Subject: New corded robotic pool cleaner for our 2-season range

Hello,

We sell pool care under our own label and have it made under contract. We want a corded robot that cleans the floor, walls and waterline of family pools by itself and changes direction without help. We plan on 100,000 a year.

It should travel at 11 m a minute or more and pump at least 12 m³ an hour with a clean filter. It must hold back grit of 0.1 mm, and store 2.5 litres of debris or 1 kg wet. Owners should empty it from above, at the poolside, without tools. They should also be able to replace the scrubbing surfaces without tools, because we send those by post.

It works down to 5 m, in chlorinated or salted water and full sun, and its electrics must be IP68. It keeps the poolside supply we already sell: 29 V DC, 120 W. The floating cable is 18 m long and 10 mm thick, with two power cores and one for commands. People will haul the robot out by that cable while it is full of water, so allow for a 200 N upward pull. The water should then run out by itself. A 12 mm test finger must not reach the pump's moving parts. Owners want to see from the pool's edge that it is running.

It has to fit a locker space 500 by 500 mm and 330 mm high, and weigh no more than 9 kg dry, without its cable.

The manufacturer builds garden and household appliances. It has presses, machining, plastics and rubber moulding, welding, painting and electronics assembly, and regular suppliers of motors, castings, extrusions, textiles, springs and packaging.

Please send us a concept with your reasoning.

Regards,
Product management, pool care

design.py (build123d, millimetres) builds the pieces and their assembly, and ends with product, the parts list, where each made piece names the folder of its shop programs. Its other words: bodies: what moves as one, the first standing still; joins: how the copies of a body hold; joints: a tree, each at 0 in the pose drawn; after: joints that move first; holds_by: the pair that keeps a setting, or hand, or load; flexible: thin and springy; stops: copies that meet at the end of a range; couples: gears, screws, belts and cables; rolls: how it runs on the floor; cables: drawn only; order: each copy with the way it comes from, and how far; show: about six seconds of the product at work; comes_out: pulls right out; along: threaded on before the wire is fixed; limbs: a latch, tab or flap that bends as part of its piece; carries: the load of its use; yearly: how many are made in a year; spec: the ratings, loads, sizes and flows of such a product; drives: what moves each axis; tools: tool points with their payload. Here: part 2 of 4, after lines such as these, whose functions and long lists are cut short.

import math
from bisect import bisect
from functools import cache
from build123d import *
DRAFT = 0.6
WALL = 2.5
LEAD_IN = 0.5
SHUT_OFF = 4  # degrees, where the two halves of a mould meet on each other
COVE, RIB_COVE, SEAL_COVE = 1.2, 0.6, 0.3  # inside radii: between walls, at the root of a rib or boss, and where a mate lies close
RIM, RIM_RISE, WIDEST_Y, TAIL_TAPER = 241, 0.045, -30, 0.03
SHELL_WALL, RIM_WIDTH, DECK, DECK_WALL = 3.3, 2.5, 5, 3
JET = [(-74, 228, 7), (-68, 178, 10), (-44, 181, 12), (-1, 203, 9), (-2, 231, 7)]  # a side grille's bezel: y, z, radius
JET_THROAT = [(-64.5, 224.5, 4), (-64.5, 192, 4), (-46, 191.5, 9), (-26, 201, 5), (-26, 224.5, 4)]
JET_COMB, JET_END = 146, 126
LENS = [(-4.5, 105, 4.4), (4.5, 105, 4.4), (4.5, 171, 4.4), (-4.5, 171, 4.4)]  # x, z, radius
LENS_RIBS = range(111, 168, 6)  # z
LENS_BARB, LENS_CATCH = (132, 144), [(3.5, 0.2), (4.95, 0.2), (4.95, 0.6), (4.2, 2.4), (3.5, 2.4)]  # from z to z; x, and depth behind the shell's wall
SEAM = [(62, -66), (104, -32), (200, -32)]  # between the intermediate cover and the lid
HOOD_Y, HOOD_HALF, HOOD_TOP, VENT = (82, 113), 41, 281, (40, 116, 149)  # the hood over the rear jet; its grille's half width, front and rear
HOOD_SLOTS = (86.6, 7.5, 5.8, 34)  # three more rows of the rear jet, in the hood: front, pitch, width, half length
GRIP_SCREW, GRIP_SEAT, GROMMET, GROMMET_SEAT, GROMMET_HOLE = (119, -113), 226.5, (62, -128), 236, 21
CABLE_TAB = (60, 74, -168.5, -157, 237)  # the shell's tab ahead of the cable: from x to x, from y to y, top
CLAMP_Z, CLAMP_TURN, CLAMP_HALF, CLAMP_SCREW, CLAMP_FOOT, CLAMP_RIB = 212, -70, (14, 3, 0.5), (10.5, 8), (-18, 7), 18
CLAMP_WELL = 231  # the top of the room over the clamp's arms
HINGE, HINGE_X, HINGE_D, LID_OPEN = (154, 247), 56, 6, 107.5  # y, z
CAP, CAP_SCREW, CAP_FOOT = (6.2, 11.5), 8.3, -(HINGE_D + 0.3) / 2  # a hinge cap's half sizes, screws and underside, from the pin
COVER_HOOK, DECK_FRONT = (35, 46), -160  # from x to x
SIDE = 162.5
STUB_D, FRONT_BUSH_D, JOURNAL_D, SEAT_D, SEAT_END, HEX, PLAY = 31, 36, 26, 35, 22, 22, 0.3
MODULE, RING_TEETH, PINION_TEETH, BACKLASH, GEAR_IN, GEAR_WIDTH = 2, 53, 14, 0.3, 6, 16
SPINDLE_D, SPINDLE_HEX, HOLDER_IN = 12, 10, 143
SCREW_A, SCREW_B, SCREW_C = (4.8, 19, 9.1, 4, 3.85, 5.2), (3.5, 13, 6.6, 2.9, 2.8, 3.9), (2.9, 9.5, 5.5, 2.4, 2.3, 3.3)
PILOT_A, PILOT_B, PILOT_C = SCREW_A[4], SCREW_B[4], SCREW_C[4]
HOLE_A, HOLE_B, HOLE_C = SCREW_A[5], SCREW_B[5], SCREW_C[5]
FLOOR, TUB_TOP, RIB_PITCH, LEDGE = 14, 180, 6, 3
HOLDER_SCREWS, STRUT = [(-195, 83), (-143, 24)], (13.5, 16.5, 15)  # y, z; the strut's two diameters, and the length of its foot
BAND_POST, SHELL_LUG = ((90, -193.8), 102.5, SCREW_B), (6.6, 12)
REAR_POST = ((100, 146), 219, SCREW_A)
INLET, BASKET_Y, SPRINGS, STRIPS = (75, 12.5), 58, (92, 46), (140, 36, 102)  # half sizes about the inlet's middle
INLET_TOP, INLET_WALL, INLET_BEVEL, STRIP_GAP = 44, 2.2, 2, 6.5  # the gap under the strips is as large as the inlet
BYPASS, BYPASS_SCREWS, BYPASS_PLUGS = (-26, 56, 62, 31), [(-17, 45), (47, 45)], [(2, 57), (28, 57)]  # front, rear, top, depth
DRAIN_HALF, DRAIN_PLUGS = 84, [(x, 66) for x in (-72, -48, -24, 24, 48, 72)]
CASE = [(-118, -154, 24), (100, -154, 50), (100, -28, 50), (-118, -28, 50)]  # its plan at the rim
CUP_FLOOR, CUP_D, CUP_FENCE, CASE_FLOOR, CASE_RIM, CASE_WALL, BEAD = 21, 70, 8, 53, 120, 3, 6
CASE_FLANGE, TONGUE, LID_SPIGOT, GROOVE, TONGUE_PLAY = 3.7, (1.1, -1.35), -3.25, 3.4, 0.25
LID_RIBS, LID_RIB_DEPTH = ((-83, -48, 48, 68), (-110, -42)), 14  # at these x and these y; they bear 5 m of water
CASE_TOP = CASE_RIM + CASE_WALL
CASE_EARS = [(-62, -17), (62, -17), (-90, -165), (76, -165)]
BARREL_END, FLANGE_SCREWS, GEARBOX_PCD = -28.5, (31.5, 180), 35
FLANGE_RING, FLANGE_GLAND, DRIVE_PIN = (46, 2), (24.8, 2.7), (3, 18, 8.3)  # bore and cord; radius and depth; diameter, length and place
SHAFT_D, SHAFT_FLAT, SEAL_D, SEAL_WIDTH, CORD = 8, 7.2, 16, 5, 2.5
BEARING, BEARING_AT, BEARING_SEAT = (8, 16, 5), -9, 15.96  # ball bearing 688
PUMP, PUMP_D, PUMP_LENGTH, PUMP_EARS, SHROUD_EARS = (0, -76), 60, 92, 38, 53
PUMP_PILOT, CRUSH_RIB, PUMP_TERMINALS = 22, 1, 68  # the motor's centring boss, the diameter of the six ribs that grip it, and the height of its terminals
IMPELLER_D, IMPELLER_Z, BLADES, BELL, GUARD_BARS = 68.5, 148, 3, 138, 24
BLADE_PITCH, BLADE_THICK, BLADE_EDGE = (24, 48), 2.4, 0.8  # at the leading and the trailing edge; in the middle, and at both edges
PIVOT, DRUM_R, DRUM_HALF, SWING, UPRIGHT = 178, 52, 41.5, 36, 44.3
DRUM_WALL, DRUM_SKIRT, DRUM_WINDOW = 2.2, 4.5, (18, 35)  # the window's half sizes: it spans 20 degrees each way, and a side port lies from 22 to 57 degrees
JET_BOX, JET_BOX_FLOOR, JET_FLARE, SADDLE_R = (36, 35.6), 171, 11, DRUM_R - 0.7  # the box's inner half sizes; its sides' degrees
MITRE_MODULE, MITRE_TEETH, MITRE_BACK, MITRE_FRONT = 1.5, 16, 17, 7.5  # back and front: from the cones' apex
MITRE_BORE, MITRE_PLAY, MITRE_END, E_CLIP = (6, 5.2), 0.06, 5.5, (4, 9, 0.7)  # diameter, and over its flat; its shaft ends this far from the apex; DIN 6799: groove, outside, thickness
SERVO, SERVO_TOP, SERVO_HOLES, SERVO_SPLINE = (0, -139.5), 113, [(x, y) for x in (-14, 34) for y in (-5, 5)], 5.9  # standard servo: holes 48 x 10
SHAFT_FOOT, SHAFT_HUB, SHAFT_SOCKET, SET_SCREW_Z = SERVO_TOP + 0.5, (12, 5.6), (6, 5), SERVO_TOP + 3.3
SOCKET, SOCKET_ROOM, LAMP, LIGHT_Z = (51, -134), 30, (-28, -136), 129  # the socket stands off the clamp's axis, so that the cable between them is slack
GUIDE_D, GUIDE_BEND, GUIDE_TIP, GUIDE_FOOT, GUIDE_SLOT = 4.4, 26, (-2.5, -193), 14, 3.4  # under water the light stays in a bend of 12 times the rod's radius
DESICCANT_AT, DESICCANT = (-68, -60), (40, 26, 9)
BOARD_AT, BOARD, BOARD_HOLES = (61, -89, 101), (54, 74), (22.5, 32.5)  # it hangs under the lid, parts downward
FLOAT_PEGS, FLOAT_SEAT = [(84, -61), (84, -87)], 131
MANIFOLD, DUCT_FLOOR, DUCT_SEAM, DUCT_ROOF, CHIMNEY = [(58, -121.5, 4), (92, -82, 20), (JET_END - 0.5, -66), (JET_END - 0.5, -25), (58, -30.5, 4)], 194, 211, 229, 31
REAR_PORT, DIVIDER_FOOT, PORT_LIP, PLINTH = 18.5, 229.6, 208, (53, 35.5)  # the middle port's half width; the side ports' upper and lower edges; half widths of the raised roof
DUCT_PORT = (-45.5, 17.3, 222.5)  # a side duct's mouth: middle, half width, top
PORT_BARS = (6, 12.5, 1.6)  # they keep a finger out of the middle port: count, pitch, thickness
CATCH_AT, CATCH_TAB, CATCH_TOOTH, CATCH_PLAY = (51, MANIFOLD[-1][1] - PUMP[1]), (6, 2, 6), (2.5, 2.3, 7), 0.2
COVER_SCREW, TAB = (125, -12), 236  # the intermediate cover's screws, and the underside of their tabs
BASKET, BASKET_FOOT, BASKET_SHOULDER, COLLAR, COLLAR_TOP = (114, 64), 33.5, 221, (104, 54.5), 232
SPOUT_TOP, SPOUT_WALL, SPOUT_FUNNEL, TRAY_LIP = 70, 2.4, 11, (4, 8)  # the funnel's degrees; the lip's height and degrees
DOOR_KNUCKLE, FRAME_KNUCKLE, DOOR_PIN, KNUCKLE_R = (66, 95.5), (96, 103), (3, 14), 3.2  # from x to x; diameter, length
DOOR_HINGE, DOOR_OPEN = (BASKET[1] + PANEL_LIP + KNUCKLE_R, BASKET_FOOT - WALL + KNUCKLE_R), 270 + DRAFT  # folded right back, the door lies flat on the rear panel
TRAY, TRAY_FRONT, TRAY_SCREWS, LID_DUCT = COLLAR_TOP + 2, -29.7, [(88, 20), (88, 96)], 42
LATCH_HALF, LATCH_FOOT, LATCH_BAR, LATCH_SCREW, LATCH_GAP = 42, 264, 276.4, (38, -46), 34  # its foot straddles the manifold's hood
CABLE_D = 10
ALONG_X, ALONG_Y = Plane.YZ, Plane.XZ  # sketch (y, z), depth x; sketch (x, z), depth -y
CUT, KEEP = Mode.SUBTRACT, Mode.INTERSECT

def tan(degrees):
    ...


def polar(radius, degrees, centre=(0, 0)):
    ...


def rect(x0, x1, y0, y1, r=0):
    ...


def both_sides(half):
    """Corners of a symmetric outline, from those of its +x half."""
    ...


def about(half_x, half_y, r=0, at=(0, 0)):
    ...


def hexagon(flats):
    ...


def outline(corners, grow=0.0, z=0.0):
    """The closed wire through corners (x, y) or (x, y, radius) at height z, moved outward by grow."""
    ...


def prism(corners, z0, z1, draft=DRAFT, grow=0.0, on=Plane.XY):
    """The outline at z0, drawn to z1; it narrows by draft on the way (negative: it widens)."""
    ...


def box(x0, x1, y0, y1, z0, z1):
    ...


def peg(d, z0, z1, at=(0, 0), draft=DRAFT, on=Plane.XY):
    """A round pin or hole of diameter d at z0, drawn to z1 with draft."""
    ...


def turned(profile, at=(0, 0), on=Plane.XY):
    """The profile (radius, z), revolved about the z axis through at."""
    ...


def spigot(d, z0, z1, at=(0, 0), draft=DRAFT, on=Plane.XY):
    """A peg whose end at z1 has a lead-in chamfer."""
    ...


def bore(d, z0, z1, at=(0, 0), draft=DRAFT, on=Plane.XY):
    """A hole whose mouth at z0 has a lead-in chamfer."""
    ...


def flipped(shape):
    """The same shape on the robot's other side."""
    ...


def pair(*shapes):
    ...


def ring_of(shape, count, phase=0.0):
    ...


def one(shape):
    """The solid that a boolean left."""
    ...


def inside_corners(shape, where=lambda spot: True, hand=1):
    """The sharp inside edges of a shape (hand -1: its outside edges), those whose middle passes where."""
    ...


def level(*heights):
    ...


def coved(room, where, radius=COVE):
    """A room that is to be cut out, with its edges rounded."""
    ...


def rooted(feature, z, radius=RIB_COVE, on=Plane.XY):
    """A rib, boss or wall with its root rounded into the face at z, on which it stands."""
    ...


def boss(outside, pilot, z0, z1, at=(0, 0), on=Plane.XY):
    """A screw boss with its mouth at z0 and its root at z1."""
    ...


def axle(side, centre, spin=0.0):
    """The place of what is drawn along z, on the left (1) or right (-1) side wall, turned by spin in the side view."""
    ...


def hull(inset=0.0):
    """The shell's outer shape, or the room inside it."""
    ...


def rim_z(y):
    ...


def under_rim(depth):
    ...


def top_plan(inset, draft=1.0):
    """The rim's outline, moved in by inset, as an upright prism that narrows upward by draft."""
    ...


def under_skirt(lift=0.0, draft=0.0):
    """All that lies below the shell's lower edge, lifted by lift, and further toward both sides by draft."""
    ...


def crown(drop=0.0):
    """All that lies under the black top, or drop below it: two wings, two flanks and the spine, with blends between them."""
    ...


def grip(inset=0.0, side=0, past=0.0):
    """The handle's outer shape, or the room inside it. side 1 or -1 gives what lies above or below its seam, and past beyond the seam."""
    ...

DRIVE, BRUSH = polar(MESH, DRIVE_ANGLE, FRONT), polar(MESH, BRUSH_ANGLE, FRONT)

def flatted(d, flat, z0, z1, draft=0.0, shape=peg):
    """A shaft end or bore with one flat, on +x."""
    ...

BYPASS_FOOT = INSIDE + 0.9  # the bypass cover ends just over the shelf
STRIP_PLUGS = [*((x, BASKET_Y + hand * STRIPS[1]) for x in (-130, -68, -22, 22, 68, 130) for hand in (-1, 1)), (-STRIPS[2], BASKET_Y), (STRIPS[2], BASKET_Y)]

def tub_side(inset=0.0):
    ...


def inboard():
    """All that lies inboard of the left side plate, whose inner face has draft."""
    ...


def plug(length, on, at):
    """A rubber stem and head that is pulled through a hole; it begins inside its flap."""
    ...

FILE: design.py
def make_inlet_skirt():
    """A ladder of slit strips round the inlet."""
    half_x, half_y, rung = STRIPS
    with BuildPart() as skirt:
        with BuildSketch(Plane.XY.offset(FLOOR)):
            with Locations((0, BASKET_Y)):
                with GridLocations(0, 2 * half_y, 1, 2):
                    Rectangle(2 * half_x, 8)
                with GridLocations(2 * rung, 0, 2, 1):
                    Rectangle(8, 2 * half_y)
        extrude(amount=-1.5)
        add([prism(about(10.8, 0.8, at=(x * 23.4, BASKET_Y + hand * half_y)), FLOOR - 1, STRIP_GAP) for x in (k - 5.5 for k in range(12)) for hand in (-1, 1)])
        add([prism(about(0.8, 10.4, at=(hand * rung, BASKET_Y + k * 22.6)), FLOOR - 1, STRIP_GAP) for k in (-1, 0, 1) for hand in (-1, 1)])
        add([plug(WALL, Plane.XY.offset(FLOOR), at) for at in STRIP_PLUGS])
    return skirt.part


def make_drain_flap():
    """Suction holds it against the grille; it falls open when the robot is lifted."""
    with BuildPart() as flap:
        add(tub_side(-1.5))
        add(box(-DRAIN_HALF - 3, DRAIN_HALF + 3, 120, 160, 19, 71), mode=KEEP)
        add(tub_side(), mode=CUT)
        add([one(peg(3.8, -150, -135, at, 0, ALONG_Y) & tub_side(-1)) for at in DRAIN_PLUGS])
        add([one(peg(6.4, -146, -134, at, 5, ALONG_Y) & tub_side(WALL + 0.1)) for at in DRAIN_PLUGS])
    return flap.part


def bypass_flap_place(side):
    """On the outside of the tub's flank, under the bypass cover."""
    y, z = (BYPASS_PLUGS[0][0] + BYPASS_PLUGS[1][0]) / 2, BYPASS_PLUGS[0][1]
    return Plane((side * SIDE, y, z), (0, -side, 0), (-side, 0, 0)).location


def make_bypass_flap():
    """Suction holds it on the window's frame and bars; when the robot is lifted, the water runs out past it."""
    span = BYPASS_PLUGS[1][0] - BYPASS_PLUGS[0][0]
    with BuildPart() as flap:
        with BuildSketch():
            with Locations((0, -16.7)):
                RectangleRounded(50, 43.4, 3)
        extrude(amount=-1.5)
        add([one(plug(3.1, Plane.XY, (hand * span / 2, 0)) - peg(5, -1, 3.1, (hand * span / 2, 0), 0).cut(peg(3.8, -1, 3.1, (hand * span / 2, 0), 0))) for hand in (-1, 1)])
    return flap.part


def bypass_hood(wall=0.0):
    """The bypass cover's outside, or the room in it, before its open end is cut."""
    front, rear, top, depth = BYPASS
    return prism(rect((front - rear) / 2, (rear - front) / 2, 0, top + 3, 6), 0, depth - wall, SHUT_OFF, -wall)


def make_bypass_cover():
    """A hood, open to the grid in the shelf; a chamfer clears the shelf's root. Drawn about its own middle."""
    front, rear, _, depth = BYPASS
    half, foot = (rear - front) / 2, BYPASS_FOOT
    end = [(-1, 0), (foot + COVE, 0), (foot, COVE), (foot + (depth - COVE) * tan(DRAFT), depth), (-1, depth)]
    with BuildPart() as cover:
        add(bypass_hood())
        add([bypass_hood(2), prism(end, -half, half, 0, on=ALONG_X)], mode=CUT)
        add([peg(HOLE_B, depth - 2, depth, (y - front - half, z), 0) for y, z in BYPASS_SCREWS], mode=CUT)
    return cover.part


def holder_body(inset=0.0):
    """A brush holder's outside, or the hollow that is open toward the wheel shield."""
    strut, rear = HOLDER_SCREWS
    web = [polar(13, 130, BRUSH), (strut[0] + 2, strut[1] - 6), (strut[0] + 6, strut[1] - 1), polar(16, 95, BRUSH)]
    body = peg(46 - 2 * inset, SIDE, HOLDER_IN + inset, BRUSH, on=ALONG_X)
    if inset:
        return body
    return body.fuse(prism(web, SIDE, SIDE - 6.2, on=ALONG_X), peg(8, SIDE, HOLDER_IN + 3, rear, on=ALONG_X), prism([(rear[0] - 6, rear[1] + 3.6), (rear[0] - 7, rear[1] + 2), (rear[0] - 2.5, rear[1]), (rear[0] - 2, rear[1] + 2)], SIDE, HOLDER_IN + 3, on=ALONG_X))


def make_left_holder():
    """Carries the front brush's bushing. Its upper screw boss is the stepped strut beside the ribbed band."""
    strut, rear = HOLDER_SCREWS
    with BuildPart() as holder:
        add([holder_body(), peg(STRUT[0], SIDE, 131, strut, on=ALONG_X), peg(STRUT[1], SIDE, SIDE - STRUT[2], strut, on=ALONG_X)])
        add([holder_body(2.2), peg(8.8, 131, SIDE - 16.5, strut, on=ALONG_X)], mode=CUT)
        add(peg(21.6, HOLDER_IN + 1, HOLDER_IN + 15, BRUSH, on=ALONG_X))
        fillet(inside_corners(holder.part, lambda spot: spot.X < HOLDER_IN + 3 and math.dist((spot.Y, spot.Z), BRUSH) < 21), COVE)
        add([bore(17, HOLDER_IN, HOLDER_IN + 15, BRUSH, on=ALONG_X), peg(PILOT_B, SIDE - 2, SIDE - 14.5, rear, on=ALONG_X), peg(PILOT_B, SIDE - 2, SIDE - 14.5, strut, on=ALONG_X),
             one(peg(10.6, SIDE - 2, SIDE - 14.5, strut, on=ALONG_X) - peg(6.4, SIDE - 2, SIDE - 14.5, strut, -DRAFT, ALONG_X))], mode=CUT)
        add(inboard(), mode=KEEP)
    return holder.part


def make_right_holder():
    with BuildPart() as holder:
        add(flipped(make_left_holder()))
    return holder.part


# ---------------------------------------------------------------- shell and top
def deck_z(y):
    return rim_z(y) - DECK


def deck_opening(z0=220, z1=252, draft=0.0):
    return prism(both_sides([(50, DECK_FRONT, 15), (85, -139, 10), (85, -112, 10), (100, -88, 10), (128, -72, 4), (128, -21, 3), (118, -21, 2), (118, BASKET_Y + DOOR_HINGE[0] + KNUCKLE_R + 1, 4)]), z0, z1, draft)


def clamp_places():
    """The two halves of the cable's clamp, with y upward and z away from the face on which they meet."""
    return [Plane((*GROMMET, CLAMP_Z), (*polar(1, turn + 90), 0), (*polar(1, turn), 0)).location for turn in (CLAMP_TURN, CLAMP_TURN + 180)]


def clamp_feet():
    return [tuple((place * Pos(CLAMP_FOOT[0], 0, CLAMP_FOOT[1])).position)[:2] for place in clamp_places()]


def clamp_well():
    """The room over the clamp's two arms, down from the deck's opening."""
    return deck_opening(CLAMP_WELL, CLAMP_Z, SHUT_OFF)


def clamp_arm(at, turn):
    """A boss for one of the clamp's feet, on a deep rib from the deck and the shell's wall."""
    rib = Pos(*at) * Rot(Z=turn) * prism(rect(2, 90, -1.3, 1.3), RIM - DECK, CLAMP_Z - CLAMP_RIB)
    rib = one(one(one(rib & hull(SHELL_WALL / 2)) & under_rim(DECK + DECK_WALL / 2)) - clamp_well())
    return one(rib.fuse(peg(7.4, CLAMP_Z, CLAMP_Z - CLAMP_RIB, at)) - bore(PILOT_B, CLAMP_Z, CLAMP_Z - CLAMP_RIB, at))


def cable_tab(inset=0.0):
    *plan, top = CABLE_TAB
    return prism(rect(*plan, 2.5), deck_z(plan[2]) - DECK_WALL - inset, top - inset, 5, -inset)


def shell_lug():
    """Behind the shell's front edge, for the screw in the ribbed band."""
    ((x, y), foot, _), (wide, high) = BAND_POST, SHELL_LUG
    return one(one(prism(about(wide / 2, 10, wide / 2 - 0.2, (x, y + wide / 2 - 10)), foot + high, foot) & hull(SHELL_WALL / 2)) - bore(PILOT_B, foot, foot + high, (x, y)))


def gusset(at, turn, start):
    """A rib under the deck, from near a screw out to the shell's wall."""
    top = deck_z(at[1]) - DECK_WALL / 2
    return one(Pos(*at) * Rot(Z=turn) * prism(rect(start, 45, -1.1, 1.1), top, top - 16) & hull(SHELL_WALL / 2))


def cap_screws():
    return [(HINGE_X, HINGE[0] + hand * CAP_SCREW) for hand in (-1, 1)]


def jet_funnel(inset):
    """The left grille's sleeve from its mouth, which lies just outside the shell, to the throat."""
    mouth = Plane((167, 0, 231), (0, 1, 0), (1, 0, 0.33))
    slant = math.hypot(1, 0.33)
    return Solid.make_loft([mouth * outline([(y, (z - 231) * slant, r) for y, z, r in JET], -1.8 - inset), ALONG_X * outline(JET_THROAT, -inset, JET_COMB)], ruled=True)


def lens_slot(grow, draft=DRAFT):
    return prism(LENS, 212, 184, draft, grow, ALONG_Y)


def make_shell():
    """The grey body. Inside its rim lies a deck for handle, cover and lid; two bosses and two lugs meet the chassis' posts, and two arms carry the cable's clamp."""
    y, pad, (post, post_top, _) = HINGE[0], HINGE[1] + CAP_FOOT, REAR_POST
    under = lambda at: deck_z(at[1]) - DECK_WALL + 0.5
    with BuildPart() as shell:
        add(hull())
        add(under_rim(0), mode=KEEP)
        add([under_skirt(), coved(one(hull(SHELL_WALL) & under_rim(DECK + DECK_WALL)), lambda spot: spot.Z > CLAMP_Z)], mode=CUT)
        add(one(top_plan(RIM_WIDTH, -1).fuse(prism(rect(-92, 92, 150, 190), 240, 260, -5)) - under_rim(DECK)), mode=CUT)
        add([deck_opening(), *pair(jet_funnel(-0.2)), lens_slot(0.15)], mode=CUT)
        add(pair(boss(8.6, PILOT_A, post_top, under(post), post), shell_lug(), peg(9, TAB - 17, TAB, COVER_SCREW, -DRAFT), peg(11, GRIP_SEAT, under(GRIP_SCREW), GRIP_SCREW, 0),
                 prism(about(CAP[0] - 0.2, CAP[1], at=(HINGE_X, y)), pad, deck_z(y) - 1.5, 0), *(peg(6, pad - 2, pad - 10, at) for at in cap_screws())))
        add([*pair(gusset(GRIP_SCREW, -25, 5.2), gusset((HINGE_X, y), 90, -6)), *(clamp_arm(at, turn) for at, turn in zip(clamp_feet(), (-80, -50))), one(cable_tab() - under_rim(DECK + 1))])
        add(cable_tab(2.2), mode=CUT)
        add(pair(peg(PILOT_A, TAB, TAB - 17, COVER_SCREW), *(peg(PILOT_C, pad, pad - 8, at) for at in cap_screws()), peg(HOLE_A, 222, 235, GRIP_SCREW, 0)), mode=CUT)
    return shell.part


def make_cable_clamp():
    """Two of these are screwed shut round the cable, and their ribs bite its jacket; each is screwed down by its foot, so that a pull goes into the shell and not the plug."""
    (high, wall, bite), (screw_x, screw_y), (foot_x, foot_z), r = CLAMP_HALF, CLAMP_SCREW, CLAMP_FOOT, CABLE_D / 2
    ribs = [corner for y in (high / 4, 3 * high / 4) for corner in ((r, y - 1.2), (r - bite, y - 0.4), (r - bite, y + 0.4), (r, y + 1.2))]
    with BuildPart() as half:
        add([prism(rect(foot_x - 4, screw_x + 4, 0, high, 1), 0, wall, 0), prism(rect(foot_x - 4, -r - 2, 0, wall, 1), 0, foot_z + 4), peg(7, 0, SCREW_B[1] - wall, (-screw_x, screw_y))])
        add(one(peg(2 * r + 4.4, 0, -high, draft=0, on=ALONG_Y) & prism(rect(-10, 10, 0, high), 0, 10)))
        add([turned([(0, 0), (r, 0), *ribs, (r, high), (0, high)]).rotate(Axis.X, -90), bore(PILOT_B, 0, SCREW_B[1] - wall, (-screw_x, screw_y)),
             peg(HOLE_B, 0, wall, CLAMP_SCREW, 0), peg(HOLE_B, 0, -wall, CLAMP_FOOT, 0, ALONG_Y)], mode=CUT)
    return half.part


@cache
def make_left_grille():
    """A bezel, a scoop that opens to the rear, a honeycomb, and a sleeve that meets the manifold. Two thickened strips snap behind the shell."""
    cells = [prism([(y + a, z + b) for b, a in hexagon(10.6)], JET_COMB + 2, JET_COMB, 0, on=ALONG_X)
             for row, z in enumerate((219.5, 208.9, 198.3)) for y in (-45 + 12.2 * (k + (row + 1) % 2 / 2) for k in range(-2, 2))]
    throat = prism(JET_THROAT, JET_COMB + 2, JET_COMB, 0, -2.2, ALONG_X)
    with BuildPart() as grille:
        add([one(prism(JET, 150, 185, 0, on=ALONG_X) - hull(-0.1)), jet_funnel(0), prism(JET_THROAT, JET_COMB, JET_END, on=ALONG_X)])
        add([one(one(jet_funnel(-0.8) & strip) & hull(SHELL_WALL + 0.15)) for strip in grille_barbs()])
        add(hull(-1.7), mode=KEEP)
        add([one(jet_funnel(1.9) - box(0, JET_COMB + 2, -99, 99, 0, 300)), prism(JET_THROAT, JET_COMB, JET_END, -DRAFT, -2.1, ALONG_X)], mode=CUT)
        add([s for cell in cells if (clipped := cell & throat) for s in clipped.solids() if s.volume > 12], mode=CUT)
    return grille.part


def grille_barbs():
    return box(160, 190, -58, -49, 170, 189), box(158, 190, -16, 4, 210, 220)


def make_right_grille():
    with BuildPart() as grille:
        add(flipped(make_left_grille()))
    return grille.part


def make_lens():
    """The upright light window, with a raised bezel and a barb on each side. Its cross ribs spread the light; they stop short of the side walls, which must flex."""
    strip = one(one(lens_slot(-2.8, 0) & hull(0.2)) - hull(1.4))
    behind = lambda z: min(spot.Y for spot, _ in hull(SHELL_WALL).find_intersection_points(Axis((0, 0, z), (0, 1, 0))))
    with BuildPart() as lens:
        add([one(one(lens_slot(1.8, 0) & hull(-1.3)) - hull(-0.1)), one(one(lens_slot(0) & hull(-0.7)) - hull(6))])
        add(pair(Solid.make_loft([Pos(0, behind(z), z) * outline(LENS_CATCH) for z in LENS_BARB], ruled=True)))
        add(coved(one(prism(LENS, 184, 212, DRAFT, -1.6, ALONG_Y) & hull(0.5)), lambda spot: spot.Y < -185, RIB_COVE), mode=CUT)
        add([one(strip & box(-9, 9, -220, -180, z - 0.5, z + 0.5)) for z in LENS_RIBS])
    return lens.part


def make_handle():
    """The arch's upper half, which takes the load: a screw goes up through the deck into each foot."""
    with BuildPart() as handle:
        add(grip(side=1))
        add(grip(WALL, 1, 1), mode=CUT)
        add(pair(one(boss(9, PILOT_A, 228, 270, GRIP_SCREW) & grip(WALL / 2))))
        add([under_rim(DECK), *pair(peg(3, 275, 290, (55, -161), 0))], mode=CUT)
    return handle.part


def make_handle_back():
    """Closes the arch from below."""
    with BuildPart() as back:
        add(grip(side=-1))
        add([grip(WALL - 0.3, -1, 1), under_rim(DECK - 0.1), *pair(box(GRIP_SCREW[0] - 5.5, 150, -200, 0, 200, 300))], mode=CUT)
    return back.part


def ahead_of_seam(grow):
    return prism(both_sides([(200, -220), *reversed(SEAM)]), 200, 310, 0, grow)


def foot_notch(grow=0.0):
    """Room for the handle's left foot."""
    return prism([(86, -200), (86, -126, 12), (108, -90, 14), (130, -75, 14), (180, -68), (180, -200)], 220, 300, -1, grow)


def top_shape(wall=0.0, draft=1.0):
    """The black top inside the rim, or the room under it."""
    return one(crown(wall) & top_plan(RIM_WIDTH + 0.7 + 0.85 * wall, draft))


def top_room():
    return coved(top_shape(WALL), lambda spot: spot.Z > RIM - 20)


def grommet_well(grow):
    return peg(28 + 2 * grow, GROMMET_SEAT - grow, 280, GROMMET, -3)


def cover_tab():
    x, y = COVER_SCREW
    return prism([(x - 6, -34.3), (x + 6, -34.3), (x + 6, y + 6, 3), (x - 6, y + 6, 3)], TAB + DECK_WALL, TAB)


def tab_wall():
    """Hangs the left tab from the cover's rear edge, and widens upward."""
    x, foot, top = COVER_SCREW[0], TAB + DECK_WALL, 270
    half = 6 + (top - foot) * tan(SHUT_OFF)
    return Solid.make_loft([outline(rect(x - 6, x + 6, -34.3, -32), 0, foot), outline(rect(x - half, x + half, -34.7, -32.4), 0, top)], ruled=True)


def hook_slot():
    """Where the deck's front edge goes into the cover's left hook."""
    return box(COVER_HOOK[0] - 0.5, COVER_HOOK[1] + 0.5, -260, DECK_FRONT + PLAY, deck_z(DECK_FRONT) - DECK_WALL - 0.35, deck_z(DECK_FRONT) + 0.2)


def tab_notch():
    x0, x1, _, rear, _ = CABLE_TAB
    return prism(rect(x0 - PLAY, x1 + PLAY, -200, rear + PLAY, 2), 220, 250, 0)


def make_intermediate_cover():
    """Scoops under the handle, carries the cable's grommet and keeps the manifold from rocking. It hooks under the deck in front, and two screws fix its rear."""
    with BuildPart() as cover:
        add(top_shape())
        add(ahead_of_seam(-0.3), mode=KEEP)
        add([under_rim(DECK), *pair(foot_notch())], mode=CUT)
        add(one(top_room().cut(*pair(foot_notch(2.1)))), mode=CUT)
        middle = crown(WALL / 2)
        add([one(s & middle) for s in (grommet_well(2.2), *pair(tab_wall(), prism(rect(104.3, 105.7, -66, -46), DUCT_ROOF, 270, -DRAFT)))])
        add(pair(cover_tab(), one(prism(rect(*COVER_HOOK, DECK_FRONT - 4.5, DECK_FRONT + 2.8), deck_z(DECK_FRONT) - 6, 240, -DRAFT) & middle)))
        add([*pair(hook_slot()), tab_notch(), coved(grommet_well(0), level(GROMMET_SEAT), RIB_COVE), peg(GROMMET_HOLE, 230, GROMMET_SEAT, GROMMET, 0), *pair(peg(HOLE_A, 230, 240, COVER_SCREW, 0))], mode=CUT)
    return cover.part


def hood(wall=0.0):
    return prism(rect(-HOOD_HALF - 4, HOOD_HALF + 4, HOOD_Y[0] - 4, HOOD_Y[1] + 3, 12), HOOD_TOP - 17, HOOD_TOP - wall, 18, -wall)


def hood_slots():
    front, pitch, wide, half = HOOD_SLOTS
    return [prism(rect(x0, x1, front + k * pitch, front + k * pitch + wide, 1), HOOD_TOP, HOOD_TOP - WALL - 1, 0) for k in range(3) for x0, x1 in ((-half, -13.6), (-12, 12), (13.6, half))]


def vent(grow, z0=240, z1=290, draft=0.0):
    return prism(rect(-VENT[0], VENT[0], VENT[1], VENT[2], 3), z0, z1, draft, grow)


def grille_flange(grow):
    return prism(rect(-LID_DUCT - 2.6, LID_DUCT + 2.6, VENT[1] + 4, VENT[2] - 4), 240, 290, 0, grow)


def behind_lid(grow):
    y, _ = HINGE
    return prism(both_sides([(HINGE_X + 10, y), (90, y - 3.7), (200, y - 14), (200, 250)]), 230, 300, -DRAFT, grow - 0.3)


def hinge_pocket(grow):
    return prism(rect(HINGE_X - CAP[0] - PLAY, HINGE_X + CAP[0] + PLAY, HINGE[0] - CAP[1] - 0.8, 200), 240, 300, -DRAFT, grow)


def make_lid():
    """A spine with the rear jet's duct under it, between two sunken wings. A wall shuts its rear end, with a hinge pin across each of two pockets."""
    y, _ = HINGE
    webs = [prism(about(1, 13, at=(HINGE_X + hand * (CAP[0] + 1.4), y - 25)), 240, 290, -DRAFT) for hand in (-1, 1)]
    with BuildPart() as lid:
        add([top_shape(), hood()])
        add([one(top_room().fuse(coved(hood(WALL), level(HOOD_TOP - WALL)))), under_rim(DECK)], mode=CUT)
        middle = crown(WALL / 2)
        add(pair(*(one(boss(7, PILOT_B, TRAY + WALL, 280, at) & middle) for at in TRAY_SCREWS), one(boss(6, PILOT_C, LATCH_FOOT + WALL, 285, LATCH_SCREW) & middle)))
        walls = one(one(behind_lid(2.2).fuse(*pair(hinge_pocket(2.2), *webs))) & box(-130, 130, 100, y + 2, 230, 295))
        add(one(one(one(walls - under_rim(DECK - 0.2)) & top_plan(RIM_WIDTH + 2.2)) & crown(WALL - 0.6)))
        add([ahead_of_seam(0.3), behind_lid(0), vent(0), *hood_slots(), box(-LATCH_HALF - 0.6, LATCH_HALF + 0.6, -70, -61, 260, 290), *pair(hinge_pocket(0))], mode=CUT)
        add(pair(peg(HINGE_D, HINGE_X - CAP[0] - 2, HINGE_X + CAP[0] + 2, HINGE, 0, ALONG_X)))
    return lid.part


def make_rear_grille():
    """Slats in a frame; its flange is caught between the lid and the duct's walls."""
    with BuildPart() as grille:
        add(one(vent(-0.2, 250, 282, DRAFT) & crown(-0.8)))
        add(one(grille_flange(0) & crown(WALL + 0.1)))
        add(crown(WALL + 2), mode=CUT)
        add([prism(rect(x0, x1, VENT[1] + 1.9 + 7.7 * k, VENT[1] + 8.2 + 7.7 * k), 282, 250) for k in range(4) for x0, x1 in ((-38, -13.4), (-12, 12), (13.4, 38))], mode=CUT)
    return grille.part


RAMP = [(117, TRAY + WALL / 2), (129, 245), (151.5, 250)]  # the duct's floor turns the jet up: y, z


def beneath(line, x0, x1, lift=0.0):
    """All between x0 and x1 that lies under the line (y, z), which runs level at both ends."""
    return prism([(-99, 150), (250, 150), (250, line[-1][1]), *reversed(line), (-99, line[0][1])], x0, x1, 0, lift, ALONG_X)


def make_lid_tray():
    """Shuts the basket from above, with a lip that enters its mouth. Its two walls make the rear jet's duct, which widens from the manifold's hood to the grille."""
    duct, rear, end = LID_DUCT + 2.6, RAMP[0][0] - 1, RAMP[-1][0]
    ramp = one(one(beneath(RAMP, -duct, duct, WALL / 2) - beneath(RAMP, -duct, duct, -WALL / 2)) & box(-duct, duct, 110, end, 200, 300))
    plan = [(CHIMNEY, TRAY_FRONT), (CHIMNEY + 2.7, TRAY_FRONT), (duct, 30), (duct, end), (LID_DUCT, end), (LID_DUCT, 30.4)]
    wall = one(one(prism(plan, TRAY, 285) & crown(WALL + 0.2)) - beneath(RAMP, -99, 99))
    wall = one(wall - one(grille_flange(0.3) - crown(WALL + 2.05)))
    mouth, (high, slant) = about(COLLAR[0] - 3.5, COLLAR[1] - 3.5, 8, (0, BASKET_Y)), TRAY_LIP
    lip = one(prism(mouth, TRAY, TRAY - high, slant, -2.2 - PLAY) - prism(mouth, TRAY, TRAY - high, -DRAFT, -4.2 - PLAY))
    with BuildPart() as tray:
        add(prism(both_sides([(duct, TRAY_FRONT), (duct, -8), (110, -8, 8), (110, rear, 8)]), TRAY, TRAY + WALL, 0))
        add([ramp, lip, *pair(wall)])
        fillet(inside_corners(tray.part, level(TRAY)), SEAL_COVE)
        add(pair(one(rooted(prism(plan, TRAY, TRAY + 3 * WALL), TRAY + WALL, COVE) & box(0, 110, TRAY_FRONT, rear, TRAY + 1, 300))))
        add(pair(*(peg(HOLE_B, TRAY, TRAY + WALL, at, 0) for at in TRAY_SCREWS)), mode=CUT)
    return tray.part


def make_hinge_cap():
    """Bridges one of the lid's pins, with a screw on each side; drawn about the pin."""
    inner, outer, (half, end) = -CAP_FOOT, 2.3 - CAP_FOOT, CAP
    profile = [(inner, inner, inner - 0.01), (inner, CAP_FOOT), (end, CAP_FOOT), (end, CAP_FOOT + WALL), (outer, CAP_FOOT + WALL), (outer, outer, outer - 0.01)]
    with BuildPart() as cap:
        add(prism(both_sides(profile), -half, half, 0, on=ALONG_X))
        add([peg(HOLE_C, CAP_FOOT, CAP_FOOT + WALL, (0, hand * CAP_SCREW), 0) for hand in (-1, 1)], mode=CUT)
    return cap.part


def make_latch():
    """A thumb bar on a springy neck and foot; its barb catches 1.2 under the intermediate cover."""
    front, rear, bar = SEAM[0][1] + 0.2, SEAM[0][1] + 2.4, LATCH_BAR
    with BuildPart() as latch:
        add(prism(rect(-LATCH_HALF, LATCH_HALF, front, LATCH_SCREW[1] + 4.5), LATCH_FOOT, LATCH_FOOT + WALL, 0))
        add([prism([(front + 0.9, LATCH_FOOT), (rear + 0.15, LATCH_FOOT), (rear, bar), (front + 0.9, bar)], -8, 8, 0, on=ALONG_X), prism(rect(-LATCH_HALF, LATCH_HALF, front, rear), bar, bar + 4)])
        add(prism([(front + 1, bar), (front - 1.7, bar), (front - 1.7, bar - 0.6), (front + 1, bar - 4.5)], -8, 8, 0, on=ALONG_X))
        add([*pair(peg(HOLE_C, LATCH_FOOT, LATCH_FOOT + WALL, LATCH_SCREW, 0)), prism(rect(-LATCH_GAP, LATCH_GAP, front + 8, 0, 3), LATCH_FOOT, LATCH_FOOT + WALL, 0)], mode=CUT)
    return latch.part


# ---------------------------------------------------------------- motor unit, pump and jets
GEARBOX_FACE, PUMP_FACE, PINION_WEB = BARREL_END + 2, CASE_RIM - 2, GEAR_IN + GEAR_WIDTH - WALL
IMPELLER_SEAT = IMPELLER_Z + 12
FLANGE_PLACES = [polar(FLANGE_SCREWS[0], FLANGE_SCREWS[1] + turn) for turn in (0, 180)]
GEARBOX_PLACES = [polar(GEARBOX_PCD / 2, 45 + 90 * k) for k in range(4)]
GUIDE_TURN, GUIDE_RUN = math.degrees(math.atan2(GUIDE_TIP[1] - LAMP[1], GUIDE_TIP[0] - LAMP[0])), math.dist(GUIDE_TIP, LAMP)
GUIDE_SCREW = polar(-GUIDE_FOOT, GUIDE_TURN, LAMP)
MITRE_SEAT, MITRE_FLAT, CLIP_GROOVE = MITRE_BORE[0] - MITRE_PLAY, MITRE_BORE[1] - MITRE_BORE[0] / 2 - MITRE_PLAY / 2, E_CLIP[2] + 0.05
BOARD_PLACES = [(a * BOARD_HOLES[0], b * BOARD_HOLES[1]) for a in (-1, 1) for b in (-1, 1)]


def case_shape(inset=0.0):
    """The housing's tub with the cup for the pump motor's tail. Its front lower edge is bevelled to clear the brush well."""
    side = [(-123, CASE_FLOOR), (0, CASE_FLOOR), (0, 140), (-170, 140), (-170, 100)]
    tub = prism(CASE, CASE_RIM, CASE_FLOOR - 1, DRAFT, -inset) & prism(side, -130, 130, 0, -inset, ALONG_X)
    return one(one(tub).fuse(peg(CUP_D - 2 * inset, CASE_FLOOR + 4, CUP_FLOOR + inset, PUMP)))


def case_room():
    return coved(case_shape(CASE_WALL), lambda spot: spot.Z < CASE_RIM - 1, CASE_WALL / 2)


def case_ring(outer, inner, z0, z1, draft=0.0):
    return one(prism(CASE, z0, z1, draft, outer) - prism(CASE, z0, z1, -draft, inner))


def clip_place(at, looks):
    """On the housing's rim, with x looking outward."""
    return Pos(*at, CASE_RIM) * Rot(Z=looks)


def flange_place():
    return axle(-1, DRIVE)


def barrel_bore():
    """The pilot for the drive flange's spigot, and the gland that squeezes its O-ring radially by a fifth."""
    radius, depth = FLANGE_GLAND
    return flange_place() * one(bore(2 * radius, BARREL_END, BARREL_END - depth, draft=0).fuse(peg(46.7, BARREL_END, -52)))

def make_motor_housing():
    """The sealed tub. The drive's barrel stands on its right end; the flange round its tongue takes the clips, and four ears the screws."""
    with BuildPart() as housing:
        add([case_shape(), case_ring(CASE_FLANGE, -2, CASE_RIM, CASE_RIM - CASE_WALL), case_ring(*TONGUE, CASE_RIM, CASE_RIM + GROOVE - 0.1)])
        for z, radius in ((CASE_FLOOR, CASE_WALL / 2), (CASE_RIM - CASE_WALL, RIB_COVE), (CASE_RIM, SEAL_COVE)):
            fillet(inside_corners(housing.part, level(z)), radius)
        add([flange_place() * s for s in (peg(53.6, BARREL_END, -52, draft=-DRAFT), *(boss(6.6, PILOT_B, BARREL_END, -56, at) for at in FLANGE_PLACES),
                                          *ring_of(prism(rect(26, 29, -1, 1), BARREL_END, -52, -DRAFT), 2, FLANGE_SCREWS[1]))])
        add([prism(rect(x - 6, x + 6, *sorted((y + math.copysign(6, y - PUMP[1]), y - math.copysign(22, y - PUMP[1]))), 5.9), CASE_RIM, CASE_RIM - CASE_WALL, 0) for x, y in CASE_EARS])
        add(prism(CASE, CASE_RIM + GROOVE, CASE_RIM + GROOVE - 1, 35, TONGUE[1] + 0.6), mode=CUT)
        add([case_room(), barrel_bore(), *(peg(HOLE_A, CASE_RIM, CASE_RIM - CASE_WALL, at, 0) for at in CASE_EARS)], mode=CUT)
        floor = CASE_FLOOR + CASE_WALL
        add(rooted(peg(CUP_D - 1.5, floor, floor + CUP_FENCE, PUMP), floor) - bore(CUP_D - 2 * CASE_WALL + 0.4, floor + CUP_FENCE, floor, PUMP))  # leads the motor in, and keeps the gearmotor's loop of wire out
        pocket = lambda grow: prism(about(DESICCANT[0] / 2, DESICCANT[1] / 2, 3, DESICCANT_AT), floor, floor + 7, -math.copysign(DRAFT, -grow), grow)
        add(rooted(pocket(1.6), floor) - pocket(-0.03))  # holds the desiccant away from the motors; the bag is stuffed in, and is drawn as it sits
    return housing.part


def make_gap_filler():
    """Dispensed into the cup before the lid goes on. It stays soft, steadies the pump motor's tail and passes its heat to the wetted wall: 20 W at 25 K."""
    with BuildPart() as filler:
        add(one(case_room() & box(-50, 50, -150, 0, 0, CASE_FLOOR + CASE_WALL - 1)))
        add(Pos(*PUMP, PUMP_FACE) * pump_can(), mode=CUT)
    return filler.part


def seal_towers(inset):
    """Round the pump's and the diverter's shaft: the outside (0), or the pocket of the lip seal and the hole above it (1)."""
    seat, r = CASE_RIM + SEAL_WIDTH, SEAL_D / 2
    if inset:
        return [turned([(0, CASE_RIM), (r + LEAD_IN, CASE_RIM), (r, CASE_RIM + LEAD_IN), (r, seat), (hole / 2 + (top - seat) * tan(DRAFT), seat), (hole / 2, top), (0, top)], at)
                for at, hole, top in ((PUMP, 9, seat + WALL), (SERVO, SHAFT_D + PLAY, 150))]
    return [*(rooted(peg(SEAL_D + 5, CASE_TOP - 1, seat + WALL, at), CASE_TOP) for at in (PUMP, SERVO)), rooted(peg(13.6, seat, 150, SERVO), seat + WALL, COVE)]


def catch_places():
    """On the manifold's rear wall and, half a turn on, on its front wall, with y looking outward."""
    return [Pos(*PUMP) * Rot(Z=turn) * Pos(*CATCH_AT) for turn in (0, 180)]


def catch_window():
    half, _, high = CATCH_TOOTH
    return rect(-half - 1, half + 1, DUCT_SEAM - high - 1, DUCT_SEAM + CATCH_PLAY, 1)


def catch_tab(foot):
    """Springs over a tooth of the manifold, and takes it in its window."""
    half, thick, over = CATCH_TAB
    top = DUCT_SEAM + over
    lead_in = prism([(0, top - 3), (PLAY + thick / 2, top), (0, top)], -half - 1, half + 1, 0, on=ALONG_X)
    return one(rooted(prism(rect(-half, half, PLAY, PLAY + thick), top, foot, -DRAFT), foot, COVE).cut(lead_in, prism(catch_window(), 0, -2 * thick, -DRAFT, on=ALONG_Y)))


def make_motor_lid():
    """Carries pump, servo, board, socket and lamp; a ring with crush ribs centres the pump motor on its seal, two uprights are the diverter's bearings, and two tabs hold the manifold down on them against the jet. Its groove takes the housing's tongue, with the O-ring squeezed radially by a quarter beside it."""
    beside = lambda at, dx, dy=0: (at[0] + dx, at[1] + dy)
    uprights = [prism(rect(-17, 17, y - 1.2, y + 1.2), DUCT_FLOOR, CASE_TOP, -DRAFT) for y in (PUMP[1] - UPRIGHT, PUMP[1] + UPRIGHT)]
    notch = prism([(-SHAFT_D / 2 - 0.15, PIVOT - SHAFT_D / 2 - 0.15, 4.1), (SHAFT_D / 2 + 0.15, PIVOT - SHAFT_D / 2 - 0.15, 4.1), (SHAFT_D / 2 + 0.4, DUCT_FLOOR + 1), (-SHAFT_D / 2 - 0.4, DUCT_FLOOR + 1)], 0, 150, 0, on=ALONG_Y)
    (across_x, along_y), foot = LID_RIBS, CASE_RIM - LID_RIB_DEPTH
    ribs = [*(rect(x - 1.2, x + 1.2, -160, -20) for x in across_x), *(rect(across_x[0], across_x[-1], y - 1.2, y + 1.2) for y in along_y)]
    grid = rooted(one(Solid.fuse(*(prism(rib, CASE_RIM, foot) for rib in ribs))), CASE_RIM) & prism(CASE, CASE_RIM, foot, DRAFT, LID_SPIGOT - 0.6)
    on_top = lambda post: rooted(post, CASE_TOP)
    with BuildPart() as lid:
        add([prism(CASE, CASE_RIM, CASE_TOP, 0, -4), case_ring(CASE_FLANGE, -5.4, CASE_RIM, CASE_RIM + BEAD, DRAFT), case_ring(LID_SPIGOT, -5.2, CASE_RIM, CASE_RIM - 3)])
        fillet(inside_corners(lid.part, level(CASE_TOP)), COVE)
        add(coved(case_ring(TONGUE[0] + TONGUE_PLAY, LID_SPIGOT, CASE_RIM, CASE_RIM + GROOVE), level(CASE_RIM + GROOVE), SEAL_COVE), mode=CUT)
        fillet(inside_corners(lid.part, level(CASE_RIM)), RIB_COVE)
        add(one(one(grid) - peg(SOCKET_ROOM, CASE_RIM, foot, SOCKET, -DRAFT)))
        add([one(peg(PUMP_PILOT + 4.5, PUMP_FACE, CASE_RIM, PUMP, 0) - bore(PUMP_PILOT + CRUSH_RIB / 2, PUMP_FACE, CASE_RIM, PUMP, 0)),
             *(peg(CRUSH_RIB, PUMP_FACE + LEAD_IN, CASE_RIM, polar((PUMP_PILOT + CRUSH_RIB) / 2 - 0.03, 60 * k + 30, PUMP), 0) for k in range(6)),
             *(boss(5.6, PILOT_C, BOARD_AT[2], CASE_RIM, beside(BOARD_AT, *at)) for at in BOARD_PLACES)])
        add([*seal_towers(0), rooted(uprights[0], CASE_TOP, COVE) - notch, uprights[1] - notch, on_top(peg(6, LIGHT_Z, CASE_TOP, GUIDE_SCREW, -DRAFT))])
        add([place * catch_tab(z) for place, z in zip(catch_places(), (CASE_RIM + BEAD, CASE_TOP))])  # the rear one stands on the bead
        add([*pair(peg(7.4, PUMP_FACE, PUMP_FACE + 13.5, beside(PUMP, PUMP_EARS), 0), on_top(peg(7.4, CASE_TOP, BELL, beside(PUMP, SHROUD_EARS))), *(s for at in FLOAT_PEGS for s in (on_top(peg(11.5, CASE_TOP, FLOAT_SEAT, at)), spigot(8.6, FLOAT_SEAT, FLOAT_SEAT + 16, at)))),
             *(boss(5.8, PILOT_C, SERVO_TOP - 4.5, CASE_RIM, beside(SERVO, *hole)) for hole in SERVO_HOLES)])
        add([*seal_towers(1), peg(16.3, CASE_RIM, CASE_TOP, SOCKET, 0), peg(8.2, CASE_RIM, CASE_TOP, LAMP, 0)], mode=CUT)
        add([peg(PILOT_C, LIGHT_Z, LIGHT_Z - 7.2, GUIDE_SCREW), *pair(peg(PILOT_B, PUMP_FACE, PUMP_FACE + 11.2, beside(PUMP, PUMP_EARS)), peg(PILOT_B, BELL, CASE_TOP, beside(PUMP, SHROUD_EARS)),
                                                                   *(peg(4.6, FLOAT_SEAT + 16, CASE_TOP, at) for at in FLOAT_PEGS))], mode=CUT)  # all blind
    return lid.part


def make_lid_clip():
    """Hooks under the housing's flange and snaps 1.6 deep behind the lid's bead; drawn along its width."""
    back, top = CASE_FLANGE + 0.15, BEAD + 2.3
    profile = [(0.4, -3.05), (0.4, -5.4), (back + 2.3, -5.4, 2.5), (back + 2.3, top, 2.5), (-9.4, top), (-9.4, BEAD + 0.4), (-6.3, BEAD - 1.6), (-5.55, BEAD - 1.6), (-5.45, BEAD + 0.02), (back, BEAD + 0.02), (back, -3.05)]
    with BuildPart() as clip:
        add([prism(profile, 0, 8), prism(profile, 0, -8)])
    return clip.part


def make_drive_flange():
    """Carries the gearmotor, its outer bearing and lip seal; its spigot seals in the barrel, and its nose fills the hole in the chassis wall."""
    face, end, seal, seat, shoulder = GEARBOX_FACE, BARREL_END, SEAL_D / 2, BEARING_SEAT / 2, BEARING_AT + BEARING[2]
    with BuildPart() as flange:
        add(turned([(seal + 0.5, face), (21.15, face), (21.25, end - 6), (22.75, end - 6), (23.15, end - 5.5), (23.22, end), (27, end), (26.95, end + 3), (24, end + 3), (22.4, face + 2.8), (11.1, face + 2.8),
                    (10.76, WALL - LEAD_IN), (10.3, WALL), (seal + 0.4, WALL), (seal, WALL - 0.4), (seal, WALL - SEAL_WIDTH), (5, WALL - SEAL_WIDTH), (5, shoulder), (seat, shoulder), (seat, BEARING_AT), (seal + 0.25, BEARING_AT - LEAD_IN)]))
        add(ring_of(prism(rect(25, FLANGE_SCREWS[0] + 4, -4.5, 4.5, 2), end, end + 3, 0), 2, FLANGE_SCREWS[1]))
        add([*(peg(HOLE_B, end, end + 3, at, 0) for at in FLANGE_PLACES), *(peg(d, z, face + 3, at, 0) for at in GEARBOX_PLACES for d, z in ((4.2, face), (6.4, face + 2)))], mode=CUT)
    return flange.part


def mitre_seat():
    """The flatted end that a mitre gear slips onto, with the groove for its E-clip."""
    r, groove, start = MITRE_SEAT / 2, E_CLIP[0] / 2, 0.05 - MITRE_FRONT
    seat = turned([(0, -MITRE_BACK), (r, -MITRE_BACK), (r, start), (groove, start), (groove, start + CLIP_GROOVE), (r, start + CLIP_GROOVE), (r, -MITRE_END - LEAD_IN), (r - LEAD_IN, -MITRE_END), (0, -MITRE_END)])
    return one(seat - box(MITRE_FLAT, 5, -5, 5, -MITRE_BACK, 0))


def make_diverter_shaft():
    """A set screw holds it on the servo's output; it runs in the third lip seal, and the flat drives a mitre gear."""
    foot, shoulder, (hub, hub_length), (socket, depth) = SHAFT_FOOT, PIVOT - MITRE_BACK, SHAFT_HUB, SHAFT_SOCKET
    with BuildPart() as shaft:
        add([turned([(0, foot), (hub / 2, foot), (hub / 2, foot + hub_length), (SHAFT_D / 2, foot + hub_length), (SHAFT_D / 2, shoulder - 1), (SHAFT_D / 2 - LEAD_IN, shoulder), (0, shoulder)]), Pos(Z=PIVOT) * mitre_seat()])
        add([turned([(0, foot), (socket / 2, foot), (socket / 2, foot + depth), (0, foot + depth + socket / 2 * tan(20))]), peg(3, 0, hub, (0, SET_SCREW_Z), 0, ALONG_X)], mode=CUT)
    return shaft.part


def make_mitre_gear():
    """A straight bevel gear, drawn with its cone's apex at the origin and its back toward -z."""
    r = MITRE_MODULE * MITRE_TEETH / 2
    spot = lambda rise, half, size: Vector(r + rise / math.sqrt(2), half, rise / math.sqrt(2) - r) * size
    flank = [(-2.2, 1.25), (-0.3, 1.08), (1.35, 0.42)]  # height over the pitch cone, and half thickness
    section = lambda size: Wire([Edge.make_three_point_arc(*(spot(h, t, size) for h, t in flank)), Edge.make_line(spot(*flank[2], size), spot(flank[2][0], -flank[2][1], size)),
                                 Edge.make_three_point_arc(*(spot(h, -t, size) for h, t in flank[::-1])), Edge.make_line(spot(flank[0][0], -flank[0][1], size), spot(*flank[0], size))])
    heel, toe = spot(-1.9, 0, 1), spot(-1.9, 0, 0.7)
    with BuildPart() as wheel:
        add(turned([(0, -MITRE_BACK), (5.6, -MITRE_BACK), (5.7, heel.Z - 1), (heel.X - 1, heel.Z - 1), (heel.X, heel.Z), (toe.X, toe.Z), (toe.X - 1.8, toe.Z - 1.8), (5.2, toe.Z - 1.8), (5.1, -MITRE_FRONT), (0, -MITRE_FRONT)]))
        add(ring_of(Solid.make_loft([section(1), section(0.7)], ruled=True), MITRE_TEETH))
        add(flatted(*MITRE_BORE, -MITRE_BACK, -MITRE_FRONT, shape=bore), mode=CUT)
    return wheel.part


def blade(low, high, outer, lean=0, thin=0):
    """One impeller blade's sweep, between low and high above its middle surface, whose pitch grows evenly from edge to edge.
    Both faces close in by thin toward these edges. Its ends and its rim spread downward by lean."""
    sweep, (lead, trail), sections = 84, BLADE_PITCH, []
    for share in (k / 6 for k in range(7)):
        rise, less = (lead + (trail - lead) * share / 2) * share * sweep / 360, thin * (1 - 2 * share) ** 2
        section = ALONG_Y * outline([(6.5, low + less), (outer + (high - low) * tan(lean), low + less), (outer, high - less), (6.5, high - less)])
        sections.append(Rot(Z=-share * sweep) * Pos(Z=IMPELLER_Z + 2 + rise) * Rot(X=lean * (1 - 2 * share)) * section)
    return Solid.make_loft(sections)


def make_impeller():
    """Three cambered left-hand blades with thin edges, on a hub with a flatted bore; the hub is widest half way up the blades."""
    top, middle, r = IMPELLER_SEAT + WALL, IMPELLER_Z + 6, 7.4
    vane = blade(-BLADE_THICK / 2, BLADE_THICK / 2, IMPELLER_D / 2, thin=(BLADE_THICK - BLADE_EDGE) / 2)
    with BuildPart() as impeller:
        add([turned([(0, IMPELLER_Z), (r - (middle - IMPELLER_Z) * tan(DRAFT), IMPELLER_Z), (r, middle), (r - (top - middle) * tan(DRAFT), top), (0, top)]), *ring_of(vane, BLADES)])
        add([flatted(SHAFT_D + 0.3, SHAFT_FLAT + 0.3, IMPELLER_Z, IMPELLER_SEAT, DRAFT, bore), peg(4.4, IMPELLER_SEAT, top, draft=0)], mode=CUT)
    return impeller.part


def shroud_bore(grow=0.0):
    r = IMPELLER_D / 2 + 1.2 + grow
    return turned([(0, BELL), (r + 4.2, BELL), (r + 1.2, BELL + 2), (r, BELL + 6), (r - 0.3, JET_BOX_FLOOR), (0, JET_BOX_FLOOR)])


def jet_box(grow):
    (half_x, half_y), top = JET_BOX, PIVOT + DRUM_R
    rise = top - JET_BOX_FLOOR
    mouth = about(half_x + rise * tan(JET_FLARE), half_y + (rise * tan(DRAFT) if grow < 2 else 0), 3)
    return Solid.make_loft([outline(about(*JET_BOX, 3), grow, JET_BOX_FLOOR - grow), outline(mouth, grow, top)], ruled=True)


def saddle(radius, half):
    return peg(2 * radius, -half, half, (0, PIVOT), 0, ALONG_Y)


def make_shroud():
    """The impeller's bell-mouthed tube, with guard bars round its intake. It opens into a box, whose saddle lines the diverter's drum and which flares as far as the window swings."""
    r = IMPELLER_D / 2 + 1.2
    with BuildPart() as shroud:
        add(jet_box(WALL))
        add(one(saddle(SADDLE_R, 50).fuse(box(-60, 60, -50, 50, BELL, PIVOT))), mode=KEEP)
        add(turned([(0, BELL), (r + 6.5, BELL), (r + 6.5, BELL + 2), (r + 3.2, BELL + 3.6), (r + 2.2, BELL + 7), (r + 1.9, JET_BOX_FLOOR - 1), (0, JET_BOX_FLOOR - 1)]))
        add(pair(prism(rect(r + 5, SHROUD_EARS + 4.5, -4.5, 4.5, 2), BELL, BELL + WALL, 0)))
        add([shroud_bore(), jet_box(0), *pair(peg(HOLE_B, BELL, BELL + WALL, (SHROUD_EARS, 0), 0))], mode=CUT)
        add(ring_of(prism(rect(r + 4.4, r + 6.3, -0.9, 0.9), BELL, CASE_TOP + 3), GUARD_BARS, 180 / GUARD_BARS))
    return shroud.part


def drum(inset):
    """The diverter's half drum about the y axis."""
    return one(peg(2 * (DRUM_R + DRUM_WALL - inset), -50, 50, draft=0, on=ALONG_Y) & prism(about(60, DRUM_HALF - inset), 0, 60))


def driven_mitre():
    """The second mitre gear's place, from the point where the two gears' axes cross."""
    return ALONG_Y.location * Rot(Z=90 + 180 / MITRE_TEETH)


def make_diverter():
    """An arched hood over the shroud. Its window sends the water up to the rear jet; swung, it sends nine tenths to one side, and a skirt keeps the other side shut."""
    apex = PUMP[1] - SERVO[1]
    gear_seat, gear_end = apex - MITRE_BACK, apex - MITRE_END
    with BuildPart() as diverter:
        add([drum(0), *(peg(d, hand * (DRUM_HALF - DRUM_WALL), hand * end, draft=0, on=ALONG_Y) for hand in (-1, 1) for d, end in ((14, DRUM_HALF), (SHAFT_D, gear_seat)))])
        add([Pos(Y=-apex) * driven_mitre() * mitre_seat(), *pair(prism(rect(DRUM_R, DRUM_R + DRUM_WALL, -DRUM_HALF, DRUM_HALF), 0, -DRUM_SKIRT))])
        add([coved(drum(DRUM_WALL), lambda spot: spot.Z > 1), prism(about(*DRUM_WINDOW, 4), 40, 60, 0), peg(1.9, gear_end, DRUM_HALF, on=ALONG_Y), peg(3.4, -gear_seat, -DRUM_HALF, on=ALONG_Y)], mode=CUT)
    return diverter.part


def manifold_half(to, inset):
    return prism(both_sides(MANIFOLD), DUCT_SEAM, to + math.copysign(inset, DUCT_SEAM - to), DRAFT, -inset)


def manifold_step(height, inset):
    """The tongue, or its rebate, that locates the two halves for welding."""
    return prism(both_sides(MANIFOLD), DUCT_SEAM, DUCT_SEAM + height, DRAFT, -inset)


def manifold_port():
    """Where the left duct meets its grille's sleeve. It is widest at the seam."""
    middle, half, top = DUCT_PORT
    edge = lambda hand: [(middle + hand * (half - abs(z - DUCT_SEAM) * tan(SHUT_OFF)), z) for z in (DUCT_FLOOR + WALL, DUCT_SEAM, top)[::hand]]
    return prism([*edge(1), *edge(-1)], JET_END - 5, JET_END + 2, 0, on=ALONG_X)


def round_drum(grow=0.0):
    """The room that the diverter swings in."""
    return Pos(*PUMP) * saddle(DRUM_R + DRUM_WALL + 0.7 + grow, 50)


def drum_opening():
    return one(round_drum() & prism(about(60, DRUM_HALF + 0.85, at=PUMP), DUCT_FLOOR - 1, DUCT_SEAM))


def catch_tooth():
    """Square on top, with a ramp below."""
    half, reach, high = CATCH_TOOTH
    return Solid.make_loft([outline(rect(-half, half, -1, out), -drop * tan(DRAFT), DUCT_SEAM - drop) for out, drop in ((reach, 0), (reach, 1), (0, high))], ruled=True)


def make_manifold_base():
    """The side ducts' lower half, with a lip on each side that hugs the diverter. Two tongues shut the uprights' notches over the diverter's pins, and two teeth snap into the motor lid's tabs."""
    lips = one(one(round_drum(2.2) & manifold_half(DUCT_FLOOR, 1)) & box(-70, 70, -150, 0, DUCT_FLOOR, PORT_LIP))
    with BuildPart() as base:
        add([manifold_half(DUCT_FLOOR, 0), one(manifold_step(1.5, 1.4) - manifold_step(1.5, WALL)), *(place * catch_tooth() for place in catch_places())])
        add([coved(one(manifold_half(DUCT_FLOOR, WALL) - lips), lambda spot: spot.Z < PORT_LIP - 1 and abs(spot.X) < JET_END - 5), *pair(manifold_port()), drum_opening()], mode=CUT)
        add([prism(about(SHAFT_D / 2 + 0.2, 1, at=(0, PUMP[1] + hand * (UPRIGHT - 0.2))), DUCT_FLOOR, PIVOT + SHAFT_D / 2 + 0.2) for hand in (-1, 1)])
        add(pair(*(prism(about(1, 1.3, at=(18.1, PUMP[1] + hand * (UPRIGHT - 0.4))), DUCT_FLOOR, DUCT_FLOOR - 3, 0) for hand in (-1, 1))))
    return base.part


def over_manifold(shape, inset):
    """What of the shape lies between the manifold's front and rear walls."""
    return one(shape & prism(both_sides(MANIFOLD), DUCT_SEAM, 280, DRAFT, -inset))


def duct_roof(inset):
    """The roof rises over the diverter, so that its window opens into the side ducts."""
    foot, top = PLINTH
    return prism(both_sides([(JET_END + WALL, DUCT_FLOOR), (JET_END + WALL, DUCT_ROOF), (foot, DUCT_ROOF), (top, TRAY + WALL)]), 0, 150, 0, -inset, ALONG_Y)


def under_roof(inset):
    return over_manifold(duct_roof(inset), inset)


def chimney_side(inset):
    return prism([(-130, 200), (-130, 238), (-63, 262.5, 12), (-54, 263, 6), (-35, 275.5, 6), (20, 276.5), (20, 200)], -40, 40, 0, -inset, ALONG_X)


def chimney_room():
    """The inside of the hood that leads the middle port back to the lid's duct."""
    return one(prism(rect(-CHIMNEY, CHIMNEY, TRAY + WALL, 300), -TRAY_FRONT, -MANIFOLD[0][1] - WALL - 0.3, DRAFT, on=ALONG_Y) & chimney_side(WALL))


def middle_port():
    return over_manifold(prism(rect(-REAR_PORT, REAR_PORT, -150, 0), DUCT_SEAM, TRAY + WALL + 1.2, 0), WALL)


def make_manifold_top():
    """The side ducts' upper half, with the hood of the rear jet; two dividers part the three ports, and bars guard the middle one."""
    count, pitch, thick = PORT_BARS
    bars = [prism(about(CHIMNEY, thick / 2, at=(0, PUMP[1] + (k - (count - 1) / 2) * pitch)), TRAY, 280, 0) for k in range(count)]
    hood_shape = one(prism(rect(-CHIMNEY - WALL - 0.5, CHIMNEY + WALL + 0.5, -150, 0), TRAY, 280) & chimney_side(0))
    roof = one(duct_roof(0).fuse(hood_shape))
    with BuildPart() as top:
        add(over_manifold(roof.fillet(COVE, inside_corners(roof, lambda spot: abs(spot.X) > CHIMNEY)), 0))
        add([coved(under_roof(WALL), lambda spot: spot.Z > DUCT_SEAM + 1), manifold_step(1.6, 1.3), coved(chimney_room(), lambda spot: abs(spot.X) > CHIMNEY - 3 and spot.Y < TRAY_FRONT - 1), *pair(manifold_port())], mode=CUT)
        add(pair(over_manifold(rooted(prism(rect(REAR_PORT, REAR_PORT + WALL, -150, 0), TRAY + 1, DIVIDER_FOOT), TRAY), 1)))
        add(one(middle_port().cut(*bars)), mode=CUT)
    return top.part


def guide_path():
    """The light's way: up from the lamp, round a bend and on along +x."""
    top = LIGHT_Z + GUIDE_BEND
    return ALONG_Y * Wire([Edge.make_three_point_arc((0, LIGHT_Z), polar(GUIDE_BEND, 135, (GUIDE_BEND, LIGHT_Z)), (GUIDE_BEND, top)), Edge.make_line((GUIDE_BEND, top), (GUIDE_RUN, top))])


def make_light_guide():
    """A bent rod that stands on the lamp and ends behind the lens. A cup centres it and one screw holds it; drawn about the lamp."""
    with BuildPart() as guide:
        add([peg(16.4, LIGHT_Z, CASE_TOP + 0.2), peg(16.4, LIGHT_Z, LIGHT_Z + 3, draft=0), prism(rect(-GUIDE_FOOT - 4, 0, -4, 4, 3), LIGHT_Z, LIGHT_Z + 3, 0)])
        add([peg(12.4, CASE_TOP, LIGHT_Z), peg(HOLE_C, LIGHT_Z, LIGHT_Z + 3, (-GUIDE_FOOT, 0), 0), prism(rect(0.2, 12, -GUIDE_SLOT, GUIDE_SLOT), LIGHT_Z + 3, CASE_TOP, -DRAFT)], mode=CUT)
        with BuildSketch(Plane.XY.offset(LIGHT_Z)):
            Circle(GUIDE_D / 2)
        sweep(path=guide_path())
    return guide.part
